Subject: Remote-controlled brush mower for banks

Dear colleagues,

Our council and contractor customers mow road banks, ditches and orchard edges where a person on foot slips and a ride-on machine tips. They want a remote-controlled tracked brush mower for tall grass, brambles and thin woody shoots. We expect to sell 500 a year. It's a middle-priced machine: buyers compare prices, but a breakdown on a bank costs them a day.

It must cut 650 mm wide, with the height set from the remote at least from 40 to 100 mm. It works on slopes of 15 degrees, drives at 40 m/min or more on the level, and runs for an hour of hard mowing at a time. The operator may stand 150 m away.

It travels on a small trailer, so keep it within 1,200 mm in length and in width, 700 mm in height with everything shut, and 300 kg. Crews must be able to drive it up the ramps without starting the cutter.

The electrics are to be 24 V, because the depots have 24 V, 10 A chargers. Our accessories, such as flags and marker boards, each hang on one M8 bolt, and we need a place for one at each front corner. Allow 200 N there in any direction.

Safety matters most. One button on the machine must stop everything, with the cutter at rest within 4.5 s, and so must a lost radio link. The guards must pass the thrown-object test for this class of mower. The machine lives outdoors in rain, dust and chaff, and is washed with a hose.

We have our own sheet-metal, welding, machining and paint shops, and regular suppliers for castings, forgings, mouldings, rubber, springs, hydraulics, batteries and electronics.

Kind regards,
Product management

**Design reasoning**

**What the bank asks of the machine**

I size at the 300 kg limit. On 15 degrees the weight pulls back with 300 × 9.81 × sin 15° = 760 N. Rolling in rough grass, taken as a tenth of the load on the ground, adds 285 N, so the tracks must push with 1,050 N. The cutter needs several kilowatts for an hour, and its energy must be gone in 4.5 s.

**Decisions**

1. **Petrol for cutting.** I choose a 352 cc engine of 7.2 kW. A battery for an hour at that power holds 7.2 kWh: about 240 kg in lead at 30 Wh/kg, or a lithium pack too dear for this price.

2. **A disc with two swinging knives.** A flail rotor chops finer, but needs its own bearings, a belt or bevel drive and dozens of knives. A disc sits straight on a vertical crankshaft. The price is a deck 899 mm long, and no clutch: the cutter turns whenever the engine does.

3. **Electric tracks.** Hydrostatic drive would need the engine running on the trailer ramp. Two 1,200 W motors at 3,000 rpm drive 40:1 worm gearboxes.
   - Speed: 75 rpm × 11 teeth × 60 mm = 49.5 m/min.
   - Torque needed on the slope: 1,050 / 2 × 0.105 m = 55 N m a side. Rated: 106 N m.
   - Each motor has a 4 N m spring brake for parking.

4. **Sprockets high, idlers low.** The sprocket axis lies at 374 mm, so the gearbox's underside is at 302 mm. The engine bed rises to 272 mm. A sprocket at idler height would put the gearbox in the deck's way. The lower run is 748 mm between idler axles, and two 150 mm tracks press on the ground with about 13 kPa.

5. **Engine and deck rise together.** This keeps the cutter on the crankshaft. Four 130 mm arms on two cross shafts form a parallelogram, which keeps the deck level from 30 to 120 mm of cut. The moving mass is estimated at 70 kg: 70 × 9.81 × 0.13 = 89 N m with the arms level. Two 1,500 N actuators on levers of at least 92 mm give 276 N m. Their screws lock themselves. Tie rods of 14 mm bar join the shafts. If the deck's tail runs aground they are pushed with an estimated 3.9 kN; over 652 mm they buckle at about 9 kN.

6. **A deck that is also the engine mount.** Sheet of 3 mm alone would shake under the engine. A 4 mm bed 70 mm above it, with walls and end ribs, makes a closed box. An opening below, with a screwed cover, leads to belt, pulleys and engine bolts.

7. **Cutter.** The knives' tips run on a 650 mm circle at 102 m/s. Each 0.25 kg knife pulls with 0.25 × 0.252 m × 314² = 6.2 kN. A hardened bush takes that into the disc through an 18 mm spigot, so its screw only clamps. The turning inertia is about 0.2 kg m², and the 16 N m flywheel brake stops it in 0.2 × 314 / 16 = 3.9 s. Without the disc's six windows it would take 5 s.

8. **Guards.** The side skirts end 10 mm below the knives' underside. In front hang 32 chains at 20 mm pitch, so that growth can enter. Their reach is about 88 mm and the knives pass 99 mm away, so a chain swept under misses them. A slit rubber flap closes the rear.

9. **Frame.** Two 4 mm S355 side plates are joined by cross tubes, nose and battery tray. The tracks' middles stand 101 mm outside the plates; half the weight, doubled for bumps, gives 3 kN × 0.101 m = 300 N m of twist a side. A 40 mm box tube on each beam takes it at 52 N/mm² of shear, and an upright leads it to the rear cross tube. The upright's 20 × 8 mm neck is welded to the side plate: together with a 60 mm strip of it, it bends with 300,000 / 1,132 = 265 N/mm², of S355's 355. A U bracket at each front corner takes the accessory's M8 bolt.

10. **Sprocket shaft.** With 3 kN on the sprocket, the 25 mm shaft sees 3,000 × 48.5 / 1,534 = 95 N/mm² in bending at the middle of the outboard bearing. A notch may double that, so I use tempered 42CrMo4, good for about 450 in rotating bending. The gearbox locates the shaft and the outboard bearing floats, so the two don't fight.

11. **Power supply.** Two 12 V batteries in series feed the tracks; a belt-driven alternator returns 1,500 W at 28 V, or 54 A. At an assumed efficiency of 0.6, the 15-degree climb at full speed takes 1,050 N × 0.825 m/s / 0.6 = 1,450 W, or 60 A at 24 V. The batteries cover peaks beyond the alternator's output, and the control board slows the tracks when voltage or engine speed sags.

12. **Stopping.** The button opens the circuits of the contactor's coil and the flywheel brake's magnet. Tracks and lift lose their supply, the spring brakes fall in, and the magneto is earthed. A lost link or a 45-degree tilt does the same through the board.

13. **Heat, fuel and water.** Hood and side panels are perforated for air. The tailpipe leaves through a slot in the right panel. The 4.8 l tank stands between the batteries, behind steel partitions. The control box has a gasketed cover and louvred IP54 filters.

**How it's made at 500 a year**

- Sheet pieces: laser and press brake, since no stamping tool pays back. Welded pieces are coated together.
- Wheels (3,000 a year), sprockets and bearing housings: sand-cast iron, with 2 degrees of draft on wheels and sprockets, and stock where they are machined.
- Sprocket shafts, axles, hub, pulleys and knife bushes: turned.
- Tank: rotomoulded HDPE; the mould is cheap and the shape can step round the straps.
- Hood: perforated flat, then rolled; its handle is bent from round bar and welded on.
- Bought: engine, alternator, gearmotors, actuators, tracks, batteries, controllers, radio, lamps, bearings and fasteners.

**Leads and hose**

Battery leads are 10 mm across, for up to 170 A. Engine leads and fuel hose hang in loops that follow the deck's 90 mm of travel, and are tied to a bracket on the bed. Leads pass the box's front wall through gripping grommets.

**Assembly and service**

1. Weld and coat frame, deck and box.
2. Fit lamps, track wheels and tension screws.
3. Hang the lift, then fit gearmotors, shafts and sprockets.
4. Bolt on and wire the control box; strap in tank and batteries.
5. Build engine, alternator, belt and cutter onto the deck on a bench, raise it into the frame and pin it.
6. Fit tailpipe, hood, box cover and panels.
7. Push on the tracks with the idlers slid back, and tension them.

Knives and belt are changed from below; for the belt, the alternator is first slackened from above, and the disc, hub and cover come off. The hood opens 70 degrees on a gas strut. Fingers could be cut or caught in its holes, so near its front edge it has a handle of 10 mm bar, with 40 mm of room under it for a gloved hand.

**Check against the brief**

| Target | Verdict |
|---|---|
| 650 mm cut | Met |
| Height 40 to 100 mm | Met: 30 to 120 mm, set from the remote |
| 40 m/min | Met: 49.5 m/min at rated motor speed |
| 15-degree slope | Met for torque. Sideways it tips at 35 degrees even with all its weight at the top (atan 448 / 627); lengthwise to be worked out. Engine lubrication and grip to be tested |
| One hour | About 1.2 h on the 4.4 l above the tank's outlet, at an assumed 3.6 l/h; to be tested |
| 150 m radio range | To be tested; the antenna stands on top of the box |
| 1,200 × 1,200 × 700 mm | Met: 1,004 long with deck lowest and idlers fully out, 1,046 wide, 627 high |
| 300 kg | Met on paper: planned at 240 kg, though a first sum of the groups gives about 259 kg; to be weighed |
| Ramps without the cutter | Met: the batteries drive the tracks |
| 24 V, 10 A charger | Socket met: 10 A, fused at 15 A. Sealed 20 Ah batteries commonly take about 6 A, so a type for 10 A must be chosen |
| M8 accessory points, 200 N | Met: at worst each 3 mm leg of the bracket bends with 100 × 30 / 67.5 = 44 N/mm², of S235's 235 |
| One button and lost link stop everything | Met by the circuit while all of it works; a welded contactor would keep the tracks live, so a second, monitored cut-off must be added. To be tested |
| Cutter stops in 4.5 s | 3.9 s calculated; noticing a lost link and the brake's fall-in must fit in the other 0.6 s, still to be set; to be tested |
| Thrown objects | To be tested, with tips at 102 m/s |
| Rain, dust, hose | Hose not met: the filters' IP54 covers splashes, not a direct jet. Both must be proof against jets (IPX5), and the air they then let through has to be worked out. Rain, dust and the changed box to be tested |
| Middle price | Not costed |

Weak spots that stay open: cutter, alternator and tracks can't all have full load at once; the speed left uphill is to be tested. The deck has no skids and doesn't float, so it can run aground on a crest: it needs one or the other. The deck's first natural frequency is estimated at 73 Hz against the engine's 50 Hz, and needs a test. 
Another: the tailpipe's slot stays open above or below the pipe, where fingers or a thin branch can get in. A fixed guard of perforated steel outside the panel must cover the slot and the pipe's end; its holes, its distance from the hot pipe and the way out for the gas have to be worked out.

**Open points**

The model that follows doesn't have these yet, and all hold up its release:
- exhaust guard
- jet-proof filters
- skids or a floating lift
- second cut-off for the tracks
- batteries that take a 10 A charge

design.py (build123d, millimetres) builds the pieces and their assembly, and ends with product, the parts list, where each made piece names the folder of its shop programs. Its other words: bodies: what moves as one, the first standing still; joins: how the copies of a body hold; joints: a tree, each at 0 in the pose drawn; loops: pins that close a linkage; couples: gears, screws, belts and cables; rolls: how it runs on the floor; cables: drawn only; order: each copy with the way it comes from, and how far; show: about six seconds of the product at work; along: threaded on before the wire is fixed; yearly: how many are made in a year; spec: the ratings, loads, sizes and flows of such a product; drives: what moves each axis; tools: tool points with their payload. Part 1 of 4:

FILE: design.py
"""Radio-controlled tracked brush mower, 650 mm cut. The nose points to -y, the machine's left is +x, the cutter turns about z."""
from functools import cache
from math import acos, asin, atan2, cos, degrees, dist, hypot, pi, radians, sin, sqrt, tan

from build123d import *


SIDES = (1, -1)  # left, right
X, Y, Z = (1, 0, 0), (0, 1, 0), (0, 0, 1)
FRONT, DOWN = (0, -1, 0), (0, 0, -1)
CLEAR = {3: 3.4, 4: 4.5, 5: 5.5, 6: 6.6, 8: 9, 10: 11, 12: 13}  # clearance holes


def polar(centre, radius, angle):
    return centre[0] + radius * cos(radians(angle)), centre[1] + radius * sin(radians(angle))


def bearing_of(a, b):
    """Direction from a to b, in degrees."""
    return degrees(atan2(b[1] - a[1], b[0] - a[0]))


def circle_of(radius, count, first=0):
    return [polar((0, 0), radius, first + 360 * k / count) for k in range(count)]


def corners(u, v):
    return [(u, v), (-u, v), (-u, -v), (u, -v)]


# ---- Frame; pairs are (y, z) ----
HALF_WIDTH, PLATE = 347, 4
INSIDE = HALF_WIDTH - PLATE
HOOD_CENTRE, ARCH_RADIUS = (112, -222), 818.5
ARCH_FROM, ARCH_TO = 117.5, 74.5  # degrees about the hood's centre
ARCH_W, ARCH_H, ARCH_WALL = 40, 20, 2
ARCH_FRONT, ARCH_REAR = polar(HOOD_CENTRE, ARCH_RADIUS, ARCH_FROM), polar(HOOD_CENTRE, ARCH_RADIUS, ARCH_TO)
TAIL_SLOPE = 35
NOSE_T, NOSE_BEND, NOSE_Y, NOSE_FOOT = 2, 5, -400, 188
NOSE_LINE = [(NOSE_Y, NOSE_FOOT), (NOSE_Y, 367), (-360, 454), ARCH_FRONT]  # the nose's inner face
PLATE_FOOT, PLATE_REAR = 106, 480
CROSS_TUBE, CROSS_WALL, CROSS_VENT, CROSS_TUBES = 40, 3, 6, [(-366, 368), (440, 276)]
CORNER_AT, CORNER_W, CORNER_H, CORNER_OUT, CORNER_T = (-343, 300), 48, 45, 30, 3
CLIP_AT, LASH_HOLE = (-281, 330), (-228, 234)
LOOM_CLIPS, LOOM_CLIP_D, LAMP_LEAD, CLIP_REACH, CLIP_T = [(150, 563), (-60, 544)], 10, 4, 14, 2
LAMP_X, LAMP_Z, LAMP_D, LAMP_PROUD, LAMP_BODY = 238, 279, 84, 9, 56
LAMP_SCREWS = circle_of(34, 3, 90)

# ---- Hood and side panels ----
SKIN = 1.5
HOOD_HALF, HOOD_FROM, HOOD_TO = 314, ARCH_FROM - 0.15, 70
LOBE_HALF, LOBE_DEPTH, HOOD_GAP = 185, 37, 2
HOOD_GRID, HOOD_HOLE, INTAKE_HOLE = 20, 14, 30
INTAKE_Y = 5.5  # the large holes lie over the engine's fan
INTAKE_ANGLE = degrees(acos((INTAKE_Y - HOOD_CENTRE[0]) / ARCH_RADIUS))
RIB_X, RIB_T, RIB_DEPTH, CROSS_RIB_AT = 160, 4, 20, -13 * HOOD_GRID
HANDLE_BAR, HANDLE_LONG, HANDLE_HIGH, HANDLE_R = 10, 140, 45, 15  # to the bar's middle
MESH_T, MESH_HALF, MESH_HOLE, MESH_PITCH, MESH_SCREWS = 1, 148, 6, 10, corners(70, 102)
HINGE, HOOD_OPENS, LUG_T, LUG_R, HOOD_PIN, HOOD_PIN_HOLE = (378, 536), 70, 4, 9, 8, 8.5
HINGE_RIB_X, HINGE_RIB_DEPTH, HINGE_LUG_W, HINGE_GAP = 288, 26, 36, 2
STRUT_X, STRUT_FOOT, STRUT_HEAD = 295.5, (0, 553), (265, 555)
CATCH_X, CATCH_AT, MAGNET_D, MAGNET_H = 287, -260, 13, 4.5
PANEL_FOOT, PANEL_HUMP, PANEL_PITCH, PANEL_HOLE, PANEL_LAP = 355, 96, 30, 14, 15
PANEL_SCREWS = [(-306, 416), (-222, 497), (50, 561), (224, 550), (384, 420), (-60, 363)]

# ---- Tracks and wheels ----
TRACK_X, TRACK_W, TRACK_PITCH, TRACK_LINKS = 448, 150, 60, 36
TRACK_T, CORD, TREAD = 14, 5, 16  # carcass, cord line above its inner face, lug height
LUG_OUTLINE = [(16, -8), (28, -7), (28, -19), (40, -19), (40, -3), (54, 7), (67, 7), (67, 20), (54, 21), (27, 8), (16, 8)]
GUIDE_IN, GUIDE_OUT, GUIDE_H = 19, 47, 16  # the two rows of drive lugs
WHEEL_R, WHEEL_W, WHEEL_HUB, WHEEL_LONG, WHEEL_WEB = 60, 30, 62, 47, 10
AXLE_Z, BEAM_Y, WHEELBASE = TREAD + TRACK_T + WHEEL_R, 96, 748
WHEEL_YS = [BEAM_Y + k * WHEELBASE / 2 for k in (-1, 0, 1)]
WHEEL_BEARING, WHEEL_SPACER, WHEEL_LIP = (20, 47, 14), 10.5, 41  # 6204
CIRCLIP_D, CIRCLIP_W = 49.5, 1.85  # groove for DIN 472 47
BEAM_GAP, BEAM_TOP, BEAM_EAR, BEAM_LONG = 71, 128, 29, 814
BEAM_OUT = TRACK_X + BEAM_GAP / 2 + PLATE
TAKE_UP = (-26, 12)  # the idlers' travel in their slots
STAYS, STAY_BAR = (-228, -125, 125, 228), 25
SPANNER_WAY = (136, 218)  # a slot in the beam's top over the head of each tension screw
SKID_T, SKID_W, SKID_FROM, SKID_R = 5, 30, 95, 18  # flat bar between the drive lugs; the radius is that of its middle
TUBE_W, TUBE_WALL, TUBE_FRONT, GUSSET_FOOT = 40, 2, -220, 66  # the tube that takes the beam's twist
UPRIGHT_T, UPRIGHT_W, UPRIGHT_Y = 8, 20, CROSS_TUBES[1][0]  # it leads that twist into the rear cross tube
DRIVE_RIB_T, DRIVE_RIB_AT, DRIVE_RIB_TOP = 5, 64, 420  # on both sides of the sprocket, against the track's pull
TUBE_REAR = UPRIGHT_Y - UPRIGHT_T / 2
YOKE_T, YOKE_W, YOKE_REACH, YOKE_H, YOKE_END = 5, BEAM_GAP - 1, 105, 35, 18  # flat bar
TENSION_LONG, DOG_D, DOG_LONG = 70, 8.5, 3  # the screw's point keeps the yoke on it
AXLE_D, AXLE_THREAD, AXLE_LONG, SPACER_D = 20, 16, 128, 28

# ---- Track drive ----
SPROCKET, TEETH = (190, 374), 11
SPROCKET_R = round(TEETH * TRACK_PITCH / (2 * pi) - CORD)
PRONG_D, PRONG_R, PRONG_OUT, SPROCKET_HUB, SPROCKET_LONG = 24, 87, 45, 54, 56
DRAFT, CAST_STOCK = 2, 2
SHAFT_D, COLLAR_D, KEY = 25, 32, (8, 7, 4)  # key DIN 6885: width, height, depth in the shaft
GEAR_RATIO, GEAR_CENTRES, GEAR_HALF, GEAR_BORE_HALF, GEAR_FLANGE = 40, 63, 51.5, 56, 95
GEAR_X, GEAR_SPIGOT, GEAR_SCREWS = INSIDE - GEAR_HALF, 80, circle_of(47.5, 8, 22.5)  # worm gearbox size 063
MOTOR_D, MOTOR_LONG, MOTOR_SCREWS, BRAKE_LONG = 96, 150, corners(40, 40), 45
DRIVE_BEARING, SEAL_W = (25, 52, 15), 7  # 6205
HOUSING_LONG, HOUSING_D, HOUSING_FLANGE, HOUSING_T, HOUSING_SEAT, HOUSING_BORE = 69, 70, 118, 11, 45, 44
BEARING_FLOAT = 1.5  # the gearbox locates the shaft, so the outboard bearing is free in its housing
SLEEVE_LONG = HALF_WIDTH + HOUSING_SEAT - GEAR_X - GEAR_BORE_HALF
SHAFT_FROM, SHAFT_TO = GEAR_X - GEAR_BORE_HALF + 1.5, TRACK_X + SPROCKET_LONG / 2 - 1
COLLAR_FROM, COLLAR_TO = HALF_WIDTH + HOUSING_SEAT + DRIVE_BEARING[2], TRACK_X - SPROCKET_LONG / 2
SHAFT_KEYS, SHAFT_KEY_LONG, SHAFT_TAP = (GEAR_X + 20, TRACK_X - 1), 45, 22

# ---- Deck and cutter ----
CUT_HEIGHT, CUT_RANGE, CUT_WIDTH = 90, (30, 120), 650
CUTTER = (0, 25)  # far enough back that chains swept under the deck miss the knives
DECK_T, DECK_HALF, DECK_FRONT, DECK_REAR, DECK_TOP, DECK_SKIRT, DECK_LIP = 3, 338, -394, 505, 172, 92, 23
RAIL_SCREWS, RAIL_SCREW_Z = [120 * k - 300 for k in range(6)], 156
CHAINS, CHAIN_Z, CHAIN_WIRE, CHAIN_PITCH = [20 * k - 310 for k in range(32)], 143, 2.5, 24
RAIL_HALF, FLAP_T, FLAP_FOOT = 325, 4, 84
BED_T, BED_LEFT, BED_FRONT, BED_REAR, BED_TOP = 4, 140, -150, 296, 242  # bed, wall and ribs make a closed box with the deck
BED_WALL, BED_EAVE = [(-130, BED_FRONT), (-130, 20), (-240, 125), (-240, BED_REAR)], 6
DECK_RIB_HALF, DECK_RIB_END = 330, 20
HATCH, HATCH_WAY, HATCH_LAP, HATCH_T = 212, 50, 24, 2  # the deck's opening under engine and belt, and its cover
TAILPIPE_AT, TAILPIPE_D, TAILPIPE_WALL, TAILPIPE_R, TAILPIPE_Z, TAILPIPE_END = (-143, -180), 28, 1.5, 42, 454, -360  # out through the right side
SILENCER_TOP, FLANGE_T, FLANGE_GASKET, FLANGE_SCREWS, EXHAUST_SLOT = BED_TOP + 125, 4, 1, [(0, -25), (0, 25)], 40
LEAD_Y, LEAD_Z, LEAD_PITCH, LEAD_BAR, LEAD_XS = 146, 298, 14, 8, (146, 160, 174, 188, 202, 216)  # where leads are tied to the deck
ENGINE_BOLTS = circle_of(127, 4, 45)
CRANK_D, CRANK_KEY, CRANK_LONG, CRANK_SHOULDER = 25.4, 6.35, 80, 15  # 1 inch shaft with 1/4 inch key
BELT_CENTRES, BELT_ANGLE, BELT_TAKE_UP = 237, 130, 16  # the alternator stands to the right of the tank
ALTERNATOR_AT, ALTERNATOR_BOLTS, ALTERNATOR_SHAFT = polar(CUTTER, BELT_CENTRES, BELT_ANGLE), circle_of(50, 4, 45), 17
SWING_T, SWING_R, SWING_EAR, SWING_TAB, SWING_HOLE = 5, 78, 85, 46, 136  # the alternator's plate, which swings on one ear to tension the belt
JACK_Z, JACK_LUG, JACK_T, JACK_LONG = 16, 66, 8, 50
ALTERNATOR_Z = BED_TOP + SWING_T
PULLEY_D, SMALL_PULLEY_D, PULLEY_W, BELT_W, BELT_H, VEE, VEE_DEPTH = 140, 72, 24, 13, 8, 19, 12  # A section
PULLEY_Z = BED_TOP - CRANK_SHOULDER - PULLEY_W
KNIFE_T, KNIFE_W, KNIFE_AT, KNIFE_FLOAT, KNIFE_BUSH, KNIFE_BEVEL = 5, 50, 195, 1.2, 24, 25
KNIFE_LONG = round(sqrt((CUT_WIDTH / 2) ** 2 - (KNIFE_W / 2) ** 2) - KNIFE_AT)
DISC_D, DISC_T, DISC_Z, DISC_BOLTS = 440, 6, CUT_HEIGHT + KNIFE_T + KNIFE_FLOAT, circle_of(37, 4, 45)
DISC_WINDOWS, DISC_WINDOW = circle_of(135, 6, 30), 110  # they lighten it, so that the brake stops it in 4 s
BUSH_BORE, BUSH_FLANGE, BUSH_T, BUSH_SPIGOT, BUSH_SINK = 12.5, 40, 5, 18, 27  # its spigot takes the knife's pull off the sunk screw
KNIFE_BOLT_LONG, NUT_FLANGE, NUT_RIM, NUT_HIGH = 40, 26, 1.8, 16.1  # ISO 7044 M12: its flange spans the spigot's hole and clamps the disc
HUB_D, HUB_FLANGE, HUB_T, HUB_SPIGOT, HUB_RECESS, HUB_SEAT = 50, 98, 14, 50, 41, 8
HUB_Z = DISC_Z + DISC_T
HUB_LONG = PULLEY_Z - HUB_Z

# ---- Deck lift: a parallelogram of bell cranks ----
PIVOTS = [(-307, 226), (345, 226)]
PIVOT_D, PIVOT_FLANGE, PIVOT_T, PIVOT_LONG, PIVOT_SCREWS = 14, 45, 6, 28, circle_of(16, 3, 90)
LIFT_TUBE, LIFT_WALL, LIFT_HALF, LIFT_BUSH, LIFT_SEAT = 25, 4, 339.5, 18, 22
CRANK_X, CRANK_T, ARM, LEVER, TIE, CRANK_ANGLE = 306, 8, 130, 100, 55, 112
LINK_PIN, LINK_BUSH, BUSH_PRESS, FORK_W, FORK_GAP, EYE_R = 10, 12, 0.04, 20, 10, 13
HANGER_T, HANGER_UP, HANGER_TAB = 5, 24, 16
CLEVIS_LONG, TIE_THREAD, TIE_IN = 60, 25, 15  # DIN 71752 G10 x 40
TIE_BAR, TIE_END, TIE_RUNOUT = 14, 10, 3  # M10 ends


def arm_angle(cut):
    """The lift arms' angle over level at a cutting height."""
    return degrees(asin((DECK_TOP + HANGER_UP + cut - CUT_HEIGHT - PIVOTS[0][1]) / ARM))


def lever_pin(cut):
    return polar(PIVOTS[0], LEVER, arm_angle(cut) + CRANK_ANGLE)


ARM_NOW = arm_angle(CUT_HEIGHT)
HANGER_PINS = [polar(p, ARM, ARM_NOW) for p in PIVOTS]
TIE_PINS = [polar(p, TIE, ARM_NOW + CRANK_ANGLE) for p in PIVOTS]
TIE_LONG = dist(*PIVOTS) - 2 * (CLEVIS_LONG - TIE_IN)
ACTUATOR_FOOT, ACTUATOR_HEAD, BRACKET_BACK, BRACKET_BEND = (-45, 319), lever_pin(CUT_HEIGHT), 56, 10
ACTUATOR_SHUT, ACTUATOR_NOW, ACTUATOR_OUT = (dist(ACTUATOR_FOOT, lever_pin(c)) for c in (CUT_RANGE[0], CUT_HEIGHT, CUT_RANGE[1]))

# ---- Control box; pairs are (x, z) on its front wall and (x, y) on its top ----
BOX_FRONT, BOX_REAR, BOX_FOOT, BOX_TOP, BOX_T, BOX_LIP = 400, 512, 300, 560, 2, 22
BOX_MID = (BOX_FOOT + BOX_TOP) / 2
STOP_AT, ANTENNA_AT, BEACON_AT, BEACON_SCREWS = (-229, 466), (-151, 468), (-56, 466), corners(40, 29)
STOP_COLLAR, BEACON_GASKET = 5, 2
STOP_DEEP = 40
FLAT_SEAL = 1  # under stop button, antenna, breaker and charging socket
BOX_BOLT_X, BOX_BOLT_ZS, POST_T = 316, (360, 410, 460), 8
COVER_SCREWS = [(x, BOX_MID + s * 116) for s in SIDES for x in (-300, -100, 100, 300)]
GASKET_T, GASKET_SET, GASKET_STOP = 3, 2, 8  # free, fitted, and the spacers that set it
GROMMET_Z, GROMMET_HOLE = 509, 34
GROMMET_XS = {"Engine grommet": [118], "Link grommet": [158, -158], "Motor grommet": [198, -198], "Battery grommet": [275, -275]}
GROMMETS = [(x, GROMMET_Z) for xs in GROMMET_XS.values() for x in xs]
# The leads that each grommet grips: (x, z) from its middle, and diameter
WAYS = {
    "Engine grommet": {"plus": (-5, -7.5, 8), "earth": (5, -7.5, 8), "alternator": (0, 2, 8), "loom": (-9, 4, 5), "throttle": (9, 4, 5)},
    "Link grommet": {"link": (-6, -6, 10)},
    "Motor grommet": {"U": (-8, 3, 6), "V": (0, 3, 6), "W": (8, 3, 6), "sensors": (0, -6, 5)},
    "Battery grommet": {"pole": (0, -6, 10), "lift": (-5, 6, 6), "lamp": (5, 6, LAMP_LEAD)},
}
CLINCH_HOLE, STANDOFF_D = 6.4, {3: 4.2, 5: 7.1}
FAN_AT, FAN_SCREWS, BREAKER_AT, BREAKER_SCREWS, SOCKET_AT = (458, 500), corners(25, 25), (470, 415), [(0, -30), (0, 30)], (440, 345)  # (y, z) on the right end
AIR_OUTLET, AIR_HOLE, FILTER_W, FILTER_H, FILTER_SEAT = (250, 365), 54, 66, 10, 3  # (x, z) on the cover; a louvred filter lies over both openings
MOUNT_Y, MOUNT_T, MOUNT_HALF, MOUNT_ZS = 412, 4, 295, (312, 490)
MOUNT_SCREWS = [(s * x, z) for s in SIDES for x, z in ((286, 332), (286, 480), (96, 410))]
MOUNT_FACE = MOUNT_Y + MOUNT_T
# Units on the mounting plate: places, width, height, depth
UNITS = {
    "Traction controller": ([(198, 420), (-198, 420)], 136, 92, 48),
    "Contactor": ([(-243, 341)], 48, 44, 48),
    "Fuse block": ([(-130, 341)], 100, 48, 48),
    "Lift controller": ([(0, 341)], 84, 48, 28),
    "Starter relay": ([(100, 341)], 36, 40, 48),
    "Tilt sensor": ([(170, 341)], 30, 30, 20),
    "Receiver": ([(240, 341)], 40, 30, 16),
}
# Their terminals, (x, z) from the unit's middle
POSTS = {
    "Traction controller": {"plus": (-45, -30), "minus": (45, -30), "signal": (0, -30)},
    "Contactor": {"in": (0, -12), "out": (0, 12), "coil": (16, 0)},
    "Fuse block": {
        "switched": (-42, 12), "right track": (-25, 12), "left track": (-8, 12), "battery": (8, 12), "minus": (42, 12),
        "in": (-42, -12), "charger": (-25, -12), "board": (-8, -12), "alternator": (8, -12), "lift": (25, -12), "starter": (42, -12),
    },
    "Lift controller": {"supply": (-12, 0), "signal": (12, 0), "left": (34, 0), "right": (-34, 0)},
    "Starter relay": {"in": (-9, -12), "out": (9, 4), "coil": (-9, 6)},
    "Tilt sensor": {"signal": (0, 0)},
    "Receiver": {"signal": (-12, 0), "antenna": (12, 0)},
}
POST_H, PHASE_GLAND, HALL_PLUG = 10, 35, 10  # the last two lie on a controller's top, so far from its back
BOARD_AT, BOARD_W, BOARD_H, BOARD_T, BOARD_Y, BOARD_SCREWS = (0, 436), 150, 90, 1.6, MOUNT_Y + 10, corners(70, 40)
# The board's sockets, in its own coordinates
SOCKETS = {
    **{name: (18 * k - 54, 36) for k, name in enumerate(("left lamp", "throttle", "engine", "beacon", "stop", "fan", "right lamp"))},
    **{name: (16 * k - 56, -36) for k, name in enumerate(("left track", "receiver", "tilt", "starter", "lift", "supply", "contactor", "right track"))},
}

# ---- Batteries and tank ----
TRAY_T, TRAY_FRONT, TRAY_REAR, TRAY_FLOOR, TRAY_LIP, MAT_T = 3, 313, 398, 309, 331, 2  # the floor is the top of the mat
BATTERY, BATTERY_X, BATTERY_Y, POLE = (181, 77, 167), 208, (TRAY_FRONT + TRAY_REAR) / 2, (72, -22)
STRAP_XS, STRAP_T, STRAP_W, STRAP_SET = (240, -240, 84, -84), 3, 24, 4
STRAP_LOW, STRAP_HIGH = 321, TRAY_FLOOR + BATTERY[2] + 17
TANK_HALF, TANK_HUMP, TANK_REACH, TANK_CHIN, TANK_HIGH, TANK_WALL = 111, 66, -150, 70, 222, 4
PARTITION_X, PARTITION_TOP = 114.5, 490  # a steel wall between the tank and each battery
BOOT_D, BOOT_H, POLE_FUSE_H = 22, 14, 20
NECK_Y, NECK_D, NECK_H, NECK_HOLE, OUTLET_AT, OUTLET_D = -92, 48, 20, 44, (44, 34), 12
TAP_STEM, TAP_OUT, TAP_SIDE, HOSE_D, SPIGOT_D, SPIGOT_LONG = 8, 18, 9, 8, 5, 12


# ---- Modelling aids ----
def put(origin, z=Z, x=None):
    return Plane(origin=origin, x_dir=x, z_dir=z).location


def across(s):
    return (s, 0, 0)


def holes(plane, points, d, reach=50):
    """Round holes, reach deep to both sides of the plane."""
    with Locations(*(plane.location * Pos(*p) for p in points)):
        Cylinder(d / 2, 2 * reach, mode=Mode.SUBTRACT)


def slots(plane, points, between, d, angle=0, reach=50):
    with BuildSketch(plane.offset(-reach)) as sketch:
        with Locations(*points):
            SlotCenterToCenter(between, d, rotation=angle)
    extrude(sketch.sketch, amount=2 * reach, mode=Mode.SUBTRACT)


def vents(z, radius, count, between, d, deep):
    """A ring of radial slots, down from z."""
    with BuildSketch(Plane.XY.offset(z)) as sketch:
        with PolarLocations(radius, count):
            SlotCenterToCenter(between, d)
    extrude(sketch.sketch, amount=-deep, mode=Mode.SUBTRACT)


def turned(profile, plane=Plane.XY, mode=Mode.ADD):
    """A (radius, height) profile, revolved about the plane's normal."""
    with BuildSketch(Plane(plane.origin, plane.x_dir, -plane.y_dir)) as sketch:
        Polygon(*profile, align=None)
    revolve(sketch.sketch, Axis(plane.origin, plane.z_dir), mode=mode)


def rod(a, b, d, mode=Mode.ADD):
    add(Solid.make_cylinder(d / 2, dist(a, b), Plane(a, z_dir=Vector(b) - Vector(a))), mode=mode)


def block(xs, ys, zs, r=0, about=None, mode=Mode.ADD):
    """A box between limits; r rounds its edges along one axis, or all of them."""
    box = Solid.make_box(xs[1] - xs[0], ys[1] - ys[0], zs[1] - zs[0], Plane((xs[0], ys[0], zs[0])))
    add(box.fillet(r, box.edges().filter_by(about) if about else box.edges()) if r else box, mode=mode)


def both(half):
    return -half, half


def folded(plane, line, t, r):
    """Section of a bent sheet: the metal lies to the left of the line, r is the inside radius."""
    ways = [bearing_of(a, b) for a, b in zip(line, line[1:])]
    turns = [(b - a + 180) % 360 - 180 for a, b in zip(ways, ways[1:])]
    other = [polar(p, t / cos(radians(turn / 2)), way + turn / 2 + 90) for p, way, turn in zip(line, [ways[0], *ways], [0, *turns, 0])]
    with BuildSketch(plane) as sketch:
        with BuildLine():
            FilletPolyline(*line, radius=[r + t * (turn > 0) for turn in turns])
            FilletPolyline(*other, radius=[r + t * (turn < 0) for turn in turns])
            Line(line[0], other[0])
            Line(line[-1], other[-1])
        make_face()
    return sketch.sketch


def wraps(wheels):
    """For a band that runs anticlockwise round (centre, radius) wheels: the angles at which it meets and leaves each."""
    leave = [bearing_of(a, b) - degrees(acos((r - q) / dist(a, b))) for (a, r), (b, q) in zip(wheels, wheels[1:] + wheels[:1])]
    return [(leave[k - 1], leave[k - 1] + (leave[k] - leave[k - 1]) % 360) for k in range(len(wheels))]


def band(wheels, more=0, plane=Plane.XY):
    """The area inside a band that lies on the wheels, grown by more."""
    arcs = [[polar(c, r + more, a) for a in (a0, (a0 + a1) / 2, a1)] for (c, r), (a0, a1) in zip(wheels, wraps(wheels))]
    with BuildSketch(plane) as sketch:
        with BuildLine():
            for arc, following in zip(arcs, arcs[1:] + arcs[:1]):
                ThreePointArc(*arc)
                Line(arc[2], following[0])
        make_face()
    return sketch.sketch


def hood_angle(along):
    """Angle about the hood's centre of a place that lies so far behind the intake, measured on the sheet."""
    return INTAKE_ANGLE - degrees(along / (ARCH_RADIUS + SKIN / 2))


def on_hood(x, angle, up=0):
    """Tangent plane on the hood's underside, or so far above it."""
    return Plane((x, *polar(HOOD_CENTRE, ARCH_RADIUS + up, angle)), X, (0, *polar((0, 0), 1, angle)))


def arched(low, high, start, end):
    """Part of a ring about the hood's centre, between two heights over the hood's underside."""
    angles = (start, (start + end) / 2, end)
    inner, outer = ([polar(HOOD_CENTRE, ARCH_RADIUS + up, a) for a in angles] for up in (low, high))
    with BuildSketch(Plane.YZ) as sketch:
        with BuildLine():
            ThreePointArc(*inner)
            ThreePointArc(*outer)
            Line(inner[0], outer[0])
            Line(inner[2], outer[2])
        make_face()
    return sketch.sketch


def hood_front(more):
    """The hood's front edge with its lobe, and the area behind it."""
    with BuildSketch(on_hood(0, HOOD_FROM)) as sketch:
        with BuildLine():
            ThreePointArc((-LOBE_HALF - 2 * more, 0), (0, -LOBE_DEPTH - more), (LOBE_HALF + 2 * more, 0))
            Polyline((LOBE_HALF + 2 * more, 0), (400, 0), (400, 800), (-400, 800), (-400, 0), (-LOBE_HALF - 2 * more, 0))
        make_face()
    return sketch.sketch


# ---- Frame ----
@cache
def panel_outline():
    reach = sqrt(PANEL_HUMP**2 - (SPROCKET[1] - PANEL_FOOT) ** 2)
    rear = BOX_FRONT - 4
    with BuildSketch() as sketch:
        with BuildLine():
            ThreePointArc((-317, 468), (55, 570), (325, 537))
            Polyline((325, 537), (rear, 468), (rear, PANEL_FOOT), (SPROCKET[0] + reach, PANEL_FOOT))
            ThreePointArc((SPROCKET[0] + reach, PANEL_FOOT), polar(SPROCKET, PANEL_HUMP, 90), (SPROCKET[0] - reach, PANEL_FOOT))
            Polyline((SPROCKET[0] - reach, PANEL_FOOT), (-180, PANEL_FOOT), (-180, 334), (-222, 334))
            RadiusArc((-222, 334), (-317, 429), 95)
            Line((-317, 429), (-317, 468))
        make_face()
    return sketch.sketch


@cache
def make_side_plate():
    tail_end = (BOX_FRONT, ARCH_REAR[1] - (BOX_FRONT - ARCH_REAR[0]) * tan(radians(TAIL_SLOPE)))
    with BuildPart() as part:
        with BuildSketch(Plane.YZ):
            with BuildLine():
                FilletPolyline(*NOSE_LINE, radius=NOSE_BEND)
                RadiusArc(ARCH_FRONT, ARCH_REAR, ARCH_RADIUS)
                Polyline(ARCH_REAR, tail_end, (BOX_FRONT, BOX_FOOT), (PLATE_REAR, BOX_FOOT), (PLATE_REAR, PLATE_FOOT), (-267, PLATE_FOOT), (-368, NOSE_FOOT), NOSE_LINE[0])
            make_face()
        extrude(amount=PLATE, dir=X)
        with BuildSketch(Plane.YZ):  # window behind the side panel
            add(panel_outline())
            offset(amount=-PANEL_LAP, kind=Kind.INTERSECTION)
            with Locations(*PANEL_SCREWS):
                Circle(12, mode=Mode.SUBTRACT)
            with Locations(*LOOM_CLIPS):
                Circle(9, mode=Mode.SUBTRACT)
        extrude(amount=PLATE, dir=X, mode=Mode.SUBTRACT)
        holes(Plane.YZ, [SPROCKET], GEAR_SPIGOT + 0.4)
        holes(Plane.YZ, [(SPROCKET[0] + u, SPROCKET[1] + v) for u, v in GEAR_SCREWS], CLEAR[8])
        holes(Plane.YZ, PIVOTS, PIVOT_D + 0.4)
        holes(Plane.YZ, [LASH_HOLE], 8)
        holes(Plane.YZ, [CLIP_AT], CLEAR[5])
        holes(Plane.YZ, [*PANEL_SCREWS, *((y + u, z + v) for y, z in PIVOTS for u, v in PIVOT_SCREWS)], 4)  # M4
        holes(Plane.YZ, LOOM_CLIPS, 3)  # M3
    return part.part


def box_tube(plane, w, h, wall):
    with BuildSketch(plane) as sketch:
        RectangleRounded(w, h, 1.5 * wall)
        RectangleRounded(w - 2 * wall, h - 2 * wall, 0.5 * wall, mode=Mode.SUBTRACT)
    return sketch.sketch


@cache
def make_arch():
    start = Plane((0, *polar(HOOD_CENTRE, ARCH_RADIUS - ARCH_H / 2, ARCH_TO)), X, (0, *polar((0, 0), 1, ARCH_TO + 90)))
    with BuildPart() as part:
        revolve(box_tube(start, ARCH_W, ARCH_H, ARCH_WALL), Axis((0, *HOOD_CENTRE), X), ARCH_FROM - ARCH_TO)
    return part.part


TAIL_MITRE = TAIL_SLOPE - (90 - ARCH_TO)
TAIL_START = polar(ARCH_REAR, ARCH_H / 2 / cos(radians(TAIL_MITRE)), ARCH_TO + 180)
TAIL_LONG = (BOX_FRONT - TAIL_START[0]) / cos(radians(TAIL_SLOPE))


@cache
def make_arch_tail():
    with BuildPart() as part:
        extrude(box_tube(Plane.XZ, ARCH_W, ARCH_H, ARCH_WALL), amount=2 * TAIL_LONG, both=True)
        split(bisect_by=Plane((0, 0, 0), X, (0, *polar((0, 0), 1, TAIL_MITRE))))
        split(bisect_by=Plane((0, TAIL_LONG, 0), X, (0, *polar((0, 0), -1, TAIL_SLOPE))))
    return part.part


@cache
def make_cross_tube():
    with BuildPart() as part:
        extrude(box_tube(Plane.YZ, CROSS_TUBE, CROSS_TUBE, CROSS_WALL), amount=INSIDE, both=True)
        rod((0, 0, 0), (0, 0, -CROSS_TUBE), CROSS_VENT, Mode.SUBTRACT)  # vent and drain
    return part.part


@cache
def make_nose():
    with BuildPart() as part:
        extrude(folded(Plane.YZ, NOSE_LINE, NOSE_T, NOSE_BEND), amount=HALF_WIDTH, both=True)
        extrude(hood_front(HOOD_GAP), amount=10, both=True, mode=Mode.SUBTRACT)
        face = Plane.XZ.offset(-NOSE_Y)
        holes(face, [(s * LAMP_X, LAMP_Z) for s in SIDES], LAMP_BODY + 1, 10)
        holes(face, [(s * LAMP_X + u, LAMP_Z + v) for s in SIDES for u, v in LAMP_SCREWS], CLEAR[4], 10)
    return part.part


@cache
def make_corner_bracket():
    w = CORNER_W / 2
    with BuildPart() as part:
        extrude(folded(Plane.XY, [(0, -w), (CORNER_OUT, -w), (CORNER_OUT, w), (0, w)], CORNER_T, CORNER_T), amount=CORNER_H / 2, both=True)
        holes(Plane.YZ, [(0, 0)], CLEAR[8])
    return part.part


def beam_side(plane, top):
    """The outline that a beam's outer flange and inner web share, about the middle axle."""
    end = BEAM_LONG / 2 - BEAM_EAR
    with BuildSketch(plane) as sketch:
        SlotCenterToCenter(2 * end, 2 * BEAM_EAR)
        Rectangle(2 * end, top, align=(Align.CENTER, Align.MIN))
        Circle(AXLE_D / 2 + 0.25, mode=Mode.SUBTRACT)
        with Locations(*((s * (WHEELBASE + sum(TAKE_UP)) / 2, 0) for s in SIDES)):
            SlotCenterToCenter(TAKE_UP[1] - TAKE_UP[0], AXLE_D + 0.5, mode=Mode.SUBTRACT)
    return sketch.sketch


@cache
def make_track_beam():
    top, out, gap = BEAM_TOP - AXLE_Z, BEAM_OUT - TRACK_X, WHEEL_W + 8
    with BuildPart() as part:
        extrude(folded(Plane.XZ, [(out, -BEAM_EAR), (out, top), (HALF_WIDTH - TRACK_X, top)], PLATE, PLATE), amount=WHEELBASE, both=True)
        extrude(beam_side(Plane.YZ, top), amount=TRACK_W, both=True, mode=Mode.INTERSECT)
        slots(Plane.XY, [(0, y - BEAM_Y) for y in WHEEL_YS[::2]], 2 * WHEEL_R + 16, gap, 90)
        slots(Plane.XY, [(0, 0)], 1.5 * WHEEL_R, gap, 90)
        holes(Plane.YZ, [(y, 0) for y in STAYS], CLEAR[10])
        for s in SIDES:  # a ratchet ring spanner's way to the tension screws
            block((0.5 - BEAM_GAP / 2, 4), sorted(s * y for y in SPANNER_WAY), (0, top), 6, Axis.Z, Mode.SUBTRACT)
    return part.part


@cache
def make_beam_web():
    with BuildPart() as part:
        extrude(beam_side(Plane.YZ, BEAM_TOP - AXLE_Z - PLATE), amount=PLATE / 2, both=True)
    return part.part


@cache
def make_beam_tube():
    with BuildPart() as part:
        extrude(box_tube(Plane.XZ, TUBE_W, TUBE_W, TUBE_WALL), amount=TUBE_REAR - TUBE_FRONT, dir=Y)
    return part.part


def stiffener(outline, t):
    """A flat rib that stands out from the side plate."""
    with BuildPart() as part:
        with BuildSketch(Plane.XZ):
            Polygon(*outline, align=None)
        extrude(amount=t / 2, both=True)
    return part.part


GUSSET_OUTLINE = [(0, 0), (GUSSET_FOOT, 0), (GUSSET_FOOT, 6), (TUBE_W, TUBE_W)]


@cache
def make_beam_gusset():
    with BuildPart() as part:
        add(stiffener([*GUSSET_OUTLINE, (0, TUBE_W)], PLATE))
        holes(Plane.XZ, [(TUBE_W / 2, 8)], CROSS_VENT)  # the tube's vent and drain
    return part.part


@cache
def make_beam_upright():
    top = CROSS_TUBES[1][1] + CROSS_TUBE / 2 - BEAM_TOP
    return stiffener([*GUSSET_OUTLINE, (UPRIGHT_W, 2 * TUBE_W), (UPRIGHT_W, top - 12), (8, top), (0, top)], UPRIGHT_T)


@cache
def make_drive_rib():
    top, foot = DRIVE_RIB_TOP - BEAM_TOP - TUBE_W, TUBE_W - 1.5 * TUBE_WALL
    return stiffener([(6, 0), (foot, 0), (foot, 30), (UPRIGHT_W, top - 50), (8, top), (0, top), (0, 6)], DRIVE_RIB_T)


@cache
def make_box_post():
    with BuildPart() as part:
        block((BOX_BOLT_X - INSIDE, 14), (-POST_T, 0), both(BOX_BOLT_ZS[2] - BOX_BOLT_ZS[1] + 16))
        holes(Plane.XZ, [(0, z - BOX_BOLT_ZS[1]) for z in BOX_BOLT_ZS], 8)  # M8
    return part.part


@cache
def make_battery_tray():
    foot = TRAY_FLOOR - MAT_T - TRAY_T
    with BuildPart() as part:
        extrude(folded(Plane.YZ, [(TRAY_FRONT, TRAY_LIP), (TRAY_FRONT, foot), (TRAY_REAR, foot), (TRAY_REAR, TRAY_LIP)], TRAY_T, TRAY_T), amount=INSIDE, both=True)
        holes(Plane.XZ.offset(-TRAY_FRONT), [(x, STRAP_LOW) for x in STRAP_XS], 5, 10)  # for M5 press-in studs
        holes(Plane.XY.offset(foot), [(s * 320, BATTERY_Y) for s in SIDES], 10, 10)  # drains
    return part.part


@cache
def make_battery_stop():
    with BuildPart() as part:
        block(both(TRAY_T / 2), both(32), (-MAT_T, TRAY_LIP - TRAY_FLOOR))
        fillet(part.edges().filter_by(Axis.X).group_by(Axis.Z)[-1], 4)
    return part.part


@cache
def make_tray_partition():
    with BuildPart() as part:
        block(both(TRAY_T / 2), both((TRAY_REAR - TRAY_FRONT) / 2 - TRAY_T), (-MAT_T, PARTITION_TOP - TRAY_FLOOR))
        chamfer(part.edges().filter_by(Axis.X), 4)
    return part.part


@cache
def make_tray_mat():
    with BuildPart() as part:
        block(both(BATTERY[0] / 2 - 2), both(36), (-MAT_T, 0), 4, Axis.Z)
    return part.part


@cache
def make_actuator_bracket():
    t, back = CRANK_T, BRACKET_BACK
    with BuildPart() as part:
        extrude(folded(Plane.XY, [(INSIDE - CRANK_X, back), (-t / 2, back), (-t / 2, -EYE_R)], t, BRACKET_BEND), amount=25, both=True)
        with BuildSketch(Plane.YZ):
            add(band([((0, 0), EYE_R - 1), ((25, 0), 20)]))
            with Locations((60, 0)):
                Rectangle(70, 40)
        extrude(amount=50, both=True, mode=Mode.INTERSECT)
        holes(Plane.YZ, [(0, 0)], LINK_BUSH)
    return part.part


@cache
def make_bracket_gusset():
    wall, back, bend = INSIDE - CRANK_X, BRACKET_BACK, BRACKET_BEND + CRANK_T
    centre = (bend - CRANK_T / 2, back - bend)
    toe = polar(centre, bend, 135)
    with BuildPart() as part:
        with BuildSketch():
            with BuildLine():
                RadiusArc(toe, (centre[0], back), bend)
                Polyline((centre[0], back), (wall - 6, back), (wall, back + 6), (wall, back + 90), (wall - 6, back + 90), (toe[0] - 3, back), toe)
            make_face()
        extrude(amount=PLATE / 2, both=True)
    return part.part


@cache
def make_strut_lug():
    high = ARCH_RADIUS - dist(HOOD_CENTRE, STRUT_FOOT) - 6
    with BuildPart() as part:
        with BuildSketch(Plane.YZ):
            Circle(LUG_R)
            Polygon((-LUG_R, 0), (LUG_R, 0), (LUG_R + 4, high), (-LUG_R - 4, high), align=None)
            Circle(HOOD_PIN_HOLE / 2, mode=Mode.SUBTRACT)
        extrude(amount=LUG_T / 2, both=True)
    return part.part


@cache
def make_hinge_lug():
    """An angle whose foot is welded under the arch's tail."""
    foot, w = ARCH_H / 2 + LUG_T + dist(HINGE, TAIL_START) * sin(radians(bearing_of(TAIL_START, HINGE) + TAIL_SLOPE)), HINGE_LUG_W / 2
    with BuildPart() as part:
        extrude(folded(Plane.XZ, [(0, LUG_R + 1), (0, -foot), (HINGE_LUG_W, -foot)], LUG_T, LUG_T), amount=w, both=True)
        with BuildSketch(Plane.YZ):
            Circle(LUG_R)
            Polygon((-w, -foot), (w, -foot), (w, 4 * LUG_T - foot), polar((0, 0), LUG_R, 35), polar((0, 0), LUG_R, 145), (-w, 4 * LUG_T - foot), align=None)
            Circle(HOOD_PIN_HOLE / 2, mode=Mode.SUBTRACT)
        extrude(amount=HINGE_LUG_W, dir=X, mode=Mode.INTERSECT)
    return part.part


@cache
def make_catch_tab():
    with BuildPart() as part:
        block((CATCH_X - INSIDE + ARCH_W, 13), both(13), (-PLATE, 0))
        holes(Plane.XY, [(0, 0)], 3)  # M3
    return part.part


# ---- Hood and side panels ----
def hood_holes():
    """(x, along, diameter) of the perforation: a staggered grid with lanes over the ribs, the intake, and a plain triangle at each side."""
    found = []
    for j in range(-15, 18):
        for i in range(-14 + j % 2, 15, 2):
            lane = abs(i) * HOOD_GRID == RIB_X or j * HOOD_GRID == CROSS_RIB_AT
            intake = max(abs(i), abs(j)) <= 5
            if not (lane or intake and j % 2 or abs(i) - 12 >= abs(j - 2) or j < -13 and abs(i) > 6):
                found.append((i * HOOD_GRID, j * HOOD_GRID, INTAKE_HOLE if intake else HOOD_HOLE))
    return found


def perforated(blank, pattern, t):
    """The blank's face that lies on the hood's underside, with round holes laid on it, t thick; the mesh's screws pass through."""
    face = min(blank.faces().filter_by(GeomType.CYLINDER), key=lambda f: abs((f.radius or 0) - ARCH_RADIUS))
    rims = [[Vector(x + u, *polar(HOOD_CENTRE, ARCH_RADIUS, hood_angle(along + v))) for u, v in circle_of(d / 2, 12)] for x, along, d in pattern]
    face = face.make_holes([Wire([Edge.make_spline(rim, periodic=True)]) for rim in rims])
    add(Solid.thicken(face, -t), mode=Mode.REPLACE)
    add([Solid.make_cylinder(CLEAR[5] / 2, 8, on_hood(x, hood_angle(along), -4)) for x, along in MESH_SCREWS], mode=Mode.SUBTRACT)


@cache
def make_hood():
    with BuildPart() as part:
        extrude(arched(0, SKIN, HOOD_FROM + 4, HOOD_TO), amount=HOOD_HALF, both=True)
        extrude(hood_front(0), amount=400, both=True, mode=Mode.INTERSECT)
        perforated(part, hood_holes(), SKIN)
    return part.part


@cache
def make_hood_mesh():
    cluster = {HOOD_HOLE: [(0, 0)], INTAKE_HOLE: [(0, 0), *circle_of(MESH_PITCH, 6)]}  # pierced where the hood is open
    field = [(x + u, along + v) for x, along, d in hood_holes() if hypot(x, along) < MESH_HALF - 6 for u, v in cluster[d]]
    with BuildPart() as part:
        extrude(arched(-MESH_T, 0, hood_angle(-MESH_HALF), hood_angle(MESH_HALF)), amount=MESH_HALF, both=True)
        with BuildSketch(on_hood(0, INTAKE_ANGLE)):
            RegularPolygon(MESH_HALF + 1, 8, major_radius=False, rotation=22.5)
        extrude(amount=30, both=True, mode=Mode.INTERSECT)
        perforated(part, [(*p, MESH_HOLE) for p in field], MESH_T)
    return part.part


@cache
def make_hood_rib():
    with BuildPart() as part:
        extrude(arched(-RIB_DEPTH, 0, hood_angle(CROSS_RIB_AT - 10), HOOD_TO + 2), amount=RIB_T / 2, both=True)
    return part.part


@cache
def make_hinge_rib():
    """It carries the hinge's eye and the strut's."""
    strut, eye = bearing_of(HOOD_CENTRE, STRUT_HEAD), LUG_R + 2
    roots = [(polar(HOOD_CENTRE, ARCH_RADIUS - HINGE_RIB_DEPTH + 6, strut + a), 4) for a in both(3.5)]
    with BuildPart() as part:
        extrude(arched(-HINGE_RIB_DEPTH, 0, hood_angle(CATCH_AT + 20), bearing_of(HOOD_CENTRE, HINGE)), amount=RIB_T / 2, both=True)
        extrude(band([*roots, (STRUT_HEAD, eye)], 0, Plane.YZ), amount=RIB_T / 2, both=True)
        rod((-RIB_T / 2, *HINGE), (RIB_T / 2, *HINGE), 2 * eye + 1)
        holes(Plane.YZ, [HINGE, STRUT_HEAD], HOOD_PIN_HOLE)
    return part.part


@cache
def make_cross_rib():
    with BuildPart() as part:
        block(both(RIB_X - RIB_T / 2), both(RIB_T / 2), (-RIB_DEPTH, 0))
    return part.part


@cache
def make_hood_handle():
    """A bow of round bar that rises along y; its feet stand over the cross rib, clear of the hood's holes."""
    w = HANDLE_LONG / 2
    with BuildPart() as part:
        with BuildLine() as way:
            FilletPolyline((-w, 0), (-w, HANDLE_HIGH), (w, HANDLE_HIGH), (w, 0), radius=HANDLE_R)
        with BuildSketch(along_y(x=-w)):
            Circle(HANDLE_BAR / 2)
        sweep(path=way.wire())
    return part.part


def side_panel(slot=()):
    """The perforated panel; its holes keep clear of the points of a slot."""
    face = panel_outline().face()
    grid = [(PANEL_PITCH * (i + j % 2 / 2) - 15, PANEL_FOOT + 17 + PANEL_PITCH * j / 2) for j in range(13) for i in range(-10, 14)]
    rim = [(p.X, p.Y) for p in face.outer_wire().positions([k / 400 for k in range(400)])] + PANEL_SCREWS
    field = [p for p in grid if min(dist(p, q) for q in rim) > (16 if p[1] < PANEL_FOOT + 20 else 21) and face.is_inside(p)]
    field = [p for p in field if all(dist(p, q) > EXHAUST_SLOT / 2 + PANEL_HOLE for q in slot)]
    with BuildPart() as part:
        rims = [Wire.make_circle(d / 2, Plane((*p, 0))) for points, d in ((field, PANEL_HOLE), (PANEL_SCREWS, CLEAR[4])) for p in points]
        extrude(Plane.YZ * Face(face.outer_wire(), rims), amount=SKIN, dir=X)
    return part.part


@cache
def make_side_panel():
    return side_panel()


@cache
def make_exhaust_panel():
    """The right side's panel, with a slot along which the tailpipe rises with the deck."""
    centre, (low, high) = polar((TAILPIPE_AT[1], TAILPIPE_Z), -ARM, ARM_NOW), CUT_RANGE
    way = [polar(centre, ARM, arm_angle(cut)) for cut in range(low, high + 1, 5)]
    with BuildPart() as part:
        add(side_panel(way))
        with BuildSketch(Plane.YZ):
            SlotArc(Edge.make_three_point_arc(way[0], way[len(way) // 2], way[-1]), EXHAUST_SLOT)
        extrude(amount=SKIN, dir=X, mode=Mode.SUBTRACT)
    return part.part


# ---- Running gear ----
TRACK_WHEELS = [((WHEEL_YS[0], AXLE_Z), WHEEL_R), ((WHEEL_YS[2], AXLE_Z), WHEEL_R), (SPROCKET, SPROCKET_R)]
TOOTH_ANGLE = 104  # where a drive lug lies on the sprocket


def track_stations():
    """Point on the track's inner face and outward angle at each pitch."""
    runs = []
    for k, (a0, a1) in enumerate(wraps(TRACK_WHEELS)):
        (c, r), (d, q) = TRACK_WHEELS[k], TRACK_WHEELS[(k + 1) % 3]
        runs += [(radians(a1 - a0) * (r + CORD), c, r, a0, True), (dist(polar(c, r, a1), polar(d, q, a1)), c, r, a1, False)]
    whole = sum(run[0] for run in runs)
    first = sum(run[0] for run in runs[:4]) + radians((TOOTH_ANGLE - runs[4][3]) % 360) * (SPROCKET_R + CORD)
    for n in range(TRACK_LINKS):
        s = (first + n * whole / TRACK_LINKS) % whole
        for long, c, r, a, curved in runs:
            if s <= long:
                a += degrees(s / (r + CORD)) * curved
                yield polar(polar(c, r, a), s * (not curved), a + 90), a
                break
            s -= long


@cache
def tread_lug():
    """One T-shaped lug with its siped top, standing on the track's outer face."""
    top, foot = TRACK_T + TREAD, TRACK_T - 6
    with BuildPart() as part:
        with BuildSketch(Plane.XY.offset(top)):
            Polygon(*LUG_OUTLINE, align=None)
        with BuildSketch(Plane.XY.offset(foot)):
            Polygon(*LUG_OUTLINE, align=None)
            offset(amount=4.5, kind=Kind.INTERSECTION)
        loft(ruled=True)
        with BuildSketch(Plane.XY.offset(top)):
            with Locations(*((x, 0) for x in (22, 34, 46, 52, 60))):
                Rectangle(1.4, 60)
            with BuildLine():
                Polyline((10, 0), (29, 0), (54, 14), (72, 14))
            trace(line_width=1.4)
        extrude(amount=-1.5, mode=Mode.SUBTRACT)
    return part.part


@cache
def drive_lug():
    with BuildPart() as part:
        for z, long, inset in ((6, 37, -1), (-GUIDE_H, 18, 3)):
            with BuildSketch(Plane.XY.offset(z)):
                with Locations(((GUIDE_IN + GUIDE_OUT) / 2, 0)):
                    Rectangle(GUIDE_OUT - GUIDE_IN - 2 * inset, long)
        loft(ruled=True)
    return part.part


@cache
def make_track():
    pair = [tread_lug(), tread_lug().mirror(Plane.YZ), drive_lug(), drive_lug().mirror(Plane.YZ)]
    lugs = [one.solid().moved(put((0, *p), (0, *polar((0, 0), 1, a)), X)) for p, a in track_stations() for one in pair]
    with BuildPart() as part:
        extrude(band(TRACK_WHEELS, TRACK_T, Plane.YZ), amount=TRACK_W / 2, both=True)
        chamfer(part.edges().filter_by(lambda e: abs(e.center().X) > 1), 4)
        extrude(band(TRACK_WHEELS, TRACK_T + 2, Plane.YZ), amount=10, both=True)  # centre band
        extrude(band(TRACK_WHEELS, 0, Plane.YZ), amount=TRACK_W, both=True, mode=Mode.SUBTRACT)
        add([one.split(Plane.XY) if one.bounding_box(optimal=False).min.Z < -0.01 else one for one in lugs])  # the tread lies flat on the floor
    return part.part


def drafted(height):
    return height * tan(radians(DRAFT))


def wheel_casting(stock):
    """Half section of the wheel; stock is left on the tread and the hub's ends."""
    hub, rim, end, side, web = WHEEL_HUB / 2, WHEEL_R + stock, WHEEL_LONG / 2 + stock, WHEEL_W / 2, WHEEL_WEB / 2
    half = [(0, end), (hub - drafted(end - web), end), (hub, web), (WHEEL_R - 9, web), (WHEEL_R - 8, side), (rim, side)]
    with BuildSketch(Plane.XZ) as sketch:
        Polygon(*half, *([(rim + drafted(side), 0)] if stock else []), *((r, -z) for r, z in half[::-1]), align=None)
        fillet(sketch.vertices().filter_by(lambda v: abs(abs(v.Y) - web) < 0.01), 4)
    return sketch.sketch


WHEEL_SEAT = WHEEL_SPACER / 2 + WHEEL_BEARING[2]
WHEEL_BORE, AXLE_SEAT = WHEEL_BEARING[1] - 0.02, AXLE_D - 0.02  # N7 for the turning outer rings, g6 for the inner ones


def wheel_inside():
    end, seat, lip = WHEEL_LONG / 2, WHEEL_BORE / 2, WHEEL_LIP / 2
    return [(seat + 0.8, end), (seat, end - 0.8), (seat, -WHEEL_SEAT), (lip, -WHEEL_SEAT), (lip, -end)]


@cache
def make_wheel():
    with BuildPart() as part:
        revolve(wheel_casting(0), Axis.Z)
        turned([(0, WHEEL_LONG / 2), *wheel_inside(), (0, -WHEEL_LONG / 2)], mode=Mode.SUBTRACT)
        rod((0, 0, WHEEL_SEAT), (0, 0, WHEEL_SEAT + CIRCLIP_W), CIRCLIP_D, Mode.SUBTRACT)
    return part.part


def axle_profile():
    """From the middle to one end."""
    body, tip, r = BEAM_GAP / 2 + PLATE - 1.5, AXLE_LONG / 2, AXLE_THREAD / 2
    return [(AXLE_SEAT / 2, 0), (AXLE_SEAT / 2, body - 0.8), (AXLE_SEAT / 2 - 0.8, body), (r - 1.4, body), (r - 1.4, body + 3), (r, body + 4.4), (r, tip - 1.5), (r - 1.5, tip)]


@cache
def make_wheel_axle():
    half = axle_profile()[1:] + [(0, AXLE_LONG / 2)]
    with BuildPart() as part:
        turned([(r, -z) for r, z in half[::-1]] + half)
    return part.part


def sleeve(bore, outside, long):
    with BuildPart() as part:
        Cylinder(outside / 2, long, align=(Align.CENTER, Align.CENTER, Align.MIN))
        holes(Plane.XY, [(0, 0)], bore, long)
    return part.part


SPACER_BORE, SLEEVE_BORE, ROLLER_SPACER = 20.5, 25.5, 16

@cache
def make_wheel_spacer():
    return sleeve(SPACER_BORE, SPACER_D, WHEEL_SPACER)


@cache
def make_roller_spacer():
    return sleeve(SPACER_BORE, SPACER_D, ROLLER_SPACER)


@cache
def make_tension_yoke():
    w = YOKE_W / 2
    with BuildPart() as part:
        extrude(folded(Plane.XY, [(w, -YOKE_END), (w, YOKE_REACH), (-w, YOKE_REACH), (-w, -YOKE_END)], YOKE_T, YOKE_T), amount=YOKE_H / 2, both=True)
        holes(Plane.YZ, [(0, 0)], AXLE_D + 0.5)
        holes(Plane.XZ.offset(-YOKE_REACH), [(0, 0)], CLEAR[8], 10)
    return part.part


SKID_Z, SKID_ENDS = -(STAY_BAR + SKID_T) / 2 - SKID_R, (STAYS[2] + STAY_BAR / 2, STAYS[3] - STAY_BAR / 2)


@cache
def make_track_skid():
    """A loop under two stays, on which a lifted track slides before its lugs can reach the beam's edges."""
    with BuildPart() as part:
        with BuildSketch(Plane.YZ):
            with Locations(((SKID_FROM + STAYS[3]) / 2, SKID_Z)):
                SlotCenterToCenter(STAYS[3] - SKID_FROM, 2 * SKID_R + SKID_T)
                SlotCenterToCenter(STAYS[3] - SKID_FROM, 2 * SKID_R - SKID_T, mode=Mode.SUBTRACT)
        extrude(amount=SKID_W / 2, both=True)
        block(both(SKID_W), SKID_ENDS, (SKID_Z, 0), mode=Mode.SUBTRACT)
    return part.part


STAY_TAP, STAY_DRILL = 18, 23


def tapped(plane, d, pitch, thread, drilled):
    """A blind tapped hole that goes in against the plane's normal."""
    core = (d - pitch) / 2
    turned([(0, 0), (d / 2, 0), (d / 2, -thread), (core, -thread), (core, -drilled), (0, -drilled - core / tan(radians(59)))], plane, Mode.SUBTRACT)


@cache
def make_beam_stay():
    """It is welded to the web, and spaces that from the flange while the beam is welded."""
    with BuildPart() as part:
        Box(BEAM_GAP, STAY_BAR, STAY_BAR)
        tapped(Plane.YZ.offset(BEAM_GAP / 2), 10, 1.5, STAY_TAP, STAY_DRILL)
    return part.part


@cache
def make_end_stay():
    with BuildPart() as part:
        add(make_beam_stay())
        holes(Plane.XZ, [(0, 0)], 12)  # M12, for the tension screw
    return part.part


def keyway(bore, width, depth, reach=200):
    """A bore along z with its keyway toward +x."""
    holes(Plane.XY, [(0, 0)], bore, reach)
    block((0, bore / 2 + depth), both(width / 2), both(reach), mode=Mode.SUBTRACT)


LEAD_IN = 1


def lead_in(bore, z, way=Z):
    """A chamfer at a bore's mouth, which faces the way given."""
    turned([(0, 0), (bore / 2 + LEAD_IN, 0), (bore / 2, -LEAD_IN), (0, -LEAD_IN)], Plane((0, 0, z), X, way), Mode.SUBTRACT)


def sprocket_casting(stock):
    """The sprocket as cast, with stock on the hub's ends: a rim that runs between the drive lugs, and prongs that push them."""
    hub, end, side, web, rim = SPROCKET_HUB / 2, SPROCKET_LONG / 2 + stock, WHEEL_W / 2, WHEEL_WEB / 2 + 1, SPROCKET_R - 12
    half = [(0, end), (hub - drafted(end - web), end), (hub, web), (rim - 1, web), (rim, side), (SPROCKET_R - drafted(side), side)]
    tip = PRONG_D / 2 - drafted(PRONG_OUT)
    with BuildPart() as prong:
        turned([(0, -PRONG_OUT), (tip - 2, -PRONG_OUT), (tip, 2 - PRONG_OUT), (PRONG_D / 2, 0), (tip, PRONG_OUT - 2), (tip - 2, PRONG_OUT), (0, PRONG_OUT)])
    with BuildPart() as window:
        turned([(0, -20), (18 + drafted(20), -20), (18, 0), (18 + drafted(20), 20), (0, 20)])
    with BuildPart() as part:
        with BuildSketch(Plane.XZ) as sketch:
            Polygon(*half, (SPROCKET_R, 0), *((r, -z) for r, z in half[::-1]), align=None)
            fillet(sketch.vertices().filter_by(lambda v: abs(abs(v.Y) - web) < 0.01), 4)
        revolve(axis=Axis.Z)
        with PolarLocations(PRONG_R, TEETH, 180 / TEETH):
            add(prong.part)
        with PolarLocations(53, 6):  # windows between the spokes
            add(window.part, mode=Mode.SUBTRACT)
    return part.part


HUB_KEYWAY = KEY[1] - KEY[2] + 0.3


@cache
def make_sprocket():
    with BuildPart() as part:
        add(sprocket_casting(0))
        keyway(SHAFT_D, KEY[0], HUB_KEYWAY)
        lead_in(SHAFT_D, -SPROCKET_LONG / 2, DOWN)
    return part.part


SHAFT_SEAT, SHAFT_JOURNAL = SHAFT_D - 0.03, SHAFT_D + 0.01  # a sliding fit in the sprocket and the gearbox, k6 in the bearing


def shaft_profile():
    """Radius and distance from the machine's middle, from the inner end outward."""
    r, c, journal = SHAFT_SEAT / 2, COLLAR_D / 2, COLLAR_FROM - DRIVE_BEARING[2] - 1
    return [(r - 1, SHAFT_FROM), (r, SHAFT_FROM + 1), (r, journal - 1), (SHAFT_JOURNAL / 2, journal), (SHAFT_JOURNAL / 2, COLLAR_FROM), (c, COLLAR_FROM), (c, COLLAR_TO - 1.5), (c - 0.6, COLLAR_TO), (r, COLLAR_TO), (r, SHAFT_TO - 1), (r - 1, SHAFT_TO)]


@cache
def make_sprocket_shaft():
    with BuildPart() as part:
        turned([(0, SHAFT_FROM), *shaft_profile(), (0, SHAFT_TO)])
        tapped(Plane.XY.offset(SHAFT_TO), 10, 1.5, SHAFT_TAP, SHAFT_TAP + 6)
        tapped(Plane((0, 0, SHAFT_FROM), X, DOWN), 10, 1.5, SHAFT_TAP, SHAFT_TAP + 6)
        with BuildSketch(Plane.YZ.offset(SHAFT_D / 2 - KEY[2])):
            with Locations(*((0, z) for z in SHAFT_KEYS)):
                SlotOverall(SHAFT_KEY_LONG, KEY[0], rotation=90)
        extrude(amount=KEY[1], mode=Mode.SUBTRACT)
    return part.part


@cache
def make_shaft_sleeve():
    return sleeve(SLEEVE_BORE, COLLAR_D, SLEEVE_LONG)


HOUSING_RECESS = 4


def housing_outside():
    return [(HOUSING_FLANGE / 2, 0), (HOUSING_FLANGE / 2, HOUSING_T), (HOUSING_D / 2 + 3, HOUSING_T), (HOUSING_D / 2, HOUSING_T + 3), (HOUSING_D / 2, HOUSING_LONG - 1), (HOUSING_D / 2 - 1, HOUSING_LONG)]


def housing_inside():
    seat, floor = DRIVE_BEARING[1] / 2, HOUSING_SEAT - BEARING_FLOAT
    return [(seat + 1, HOUSING_LONG), (seat, HOUSING_LONG - 1), (seat, floor), (HOUSING_BORE / 2, floor), (HOUSING_BORE / 2, HOUSING_RECESS), (GEAR_SPIGOT / 2, HOUSING_RECESS), (GEAR_SPIGOT / 2, 0.6), (GEAR_SPIGOT / 2 + 0.6, 0)]


@cache
def make_bearing_housing():
    with BuildPart() as part:
        turned(housing_outside() + housing_inside())
        holes(Plane.XY, GEAR_SCREWS, CLEAR[8])
    return part.part


# ---- Deck lift ----
@cache
def make_lift_shaft():
    with BuildPart() as part:
        rod((-LIFT_HALF, 0, 0), (LIFT_HALF, 0, 0), LIFT_TUBE)
        holes(Plane.YZ, [(0, 0)], LIFT_TUBE - 2 * LIFT_WALL, LIFT_HALF)
        for s in SIDES:
            holes(Plane.YZ.offset(s * LIFT_HALF), [(0, 0)], LIFT_BUSH, LIFT_SEAT)
    return part.part


def bell_crank(upright):
    """The lift arm along +y, and an upright with a bush at each of the radii given."""
    eyes = [(ARM, 0), *(polar((0, 0), r, CRANK_ANGLE) for r in upright)]
    with BuildPart() as part:
        with BuildSketch(Plane.YZ):
            for tip in (eyes[0], eyes[-1]):
                add(band([((0, 0), 20), (tip, EYE_R)]))
        extrude(amount=CRANK_T / 2, both=True)
        holes(Plane.YZ, [(0, 0)], LIFT_TUBE + 0.4)
        holes(Plane.YZ, eyes, LINK_BUSH)
    return part.part


@cache
def make_front_crank():
    return bell_crank((TIE, LEVER))


@cache
def make_rear_crank():
    return bell_crank((TIE,))


def pivot_profile():
    r = (PIVOT_D - 0.05) / 2
    return [(r - 1, -PIVOT_LONG), (r, 1 - PIVOT_LONG), (r, 0), (PIVOT_FLANGE / 2, 0), (PIVOT_FLANGE / 2, PIVOT_T - 1), (PIVOT_FLANGE / 2 - 1, PIVOT_T)]


@cache
def make_lift_pivot():
    with BuildPart() as part:
        turned([(0, -PIVOT_LONG), *pivot_profile(), (0, PIVOT_T)])
        holes(Plane.XY, PIVOT_SCREWS, CLEAR[4])
    return part.part


def tie_profile():
    """From the bar to one threaded end."""
    bar, r, tip = TIE_BAR / 2, TIE_END / 2, TIE_LONG / 2
    neck = tip - TIE_THREAD - TIE_RUNOUT
    return [(bar, neck - (bar - r)), (r, neck), (r, tip - 1.2), (r - 1.2, tip)]


@cache
def make_tie_rod():
    half = tie_profile() + [(0, TIE_LONG / 2)]
    with BuildPart() as part:
        turned([(r, -z) for r, z in half[::-1]] + half)
    return part.part
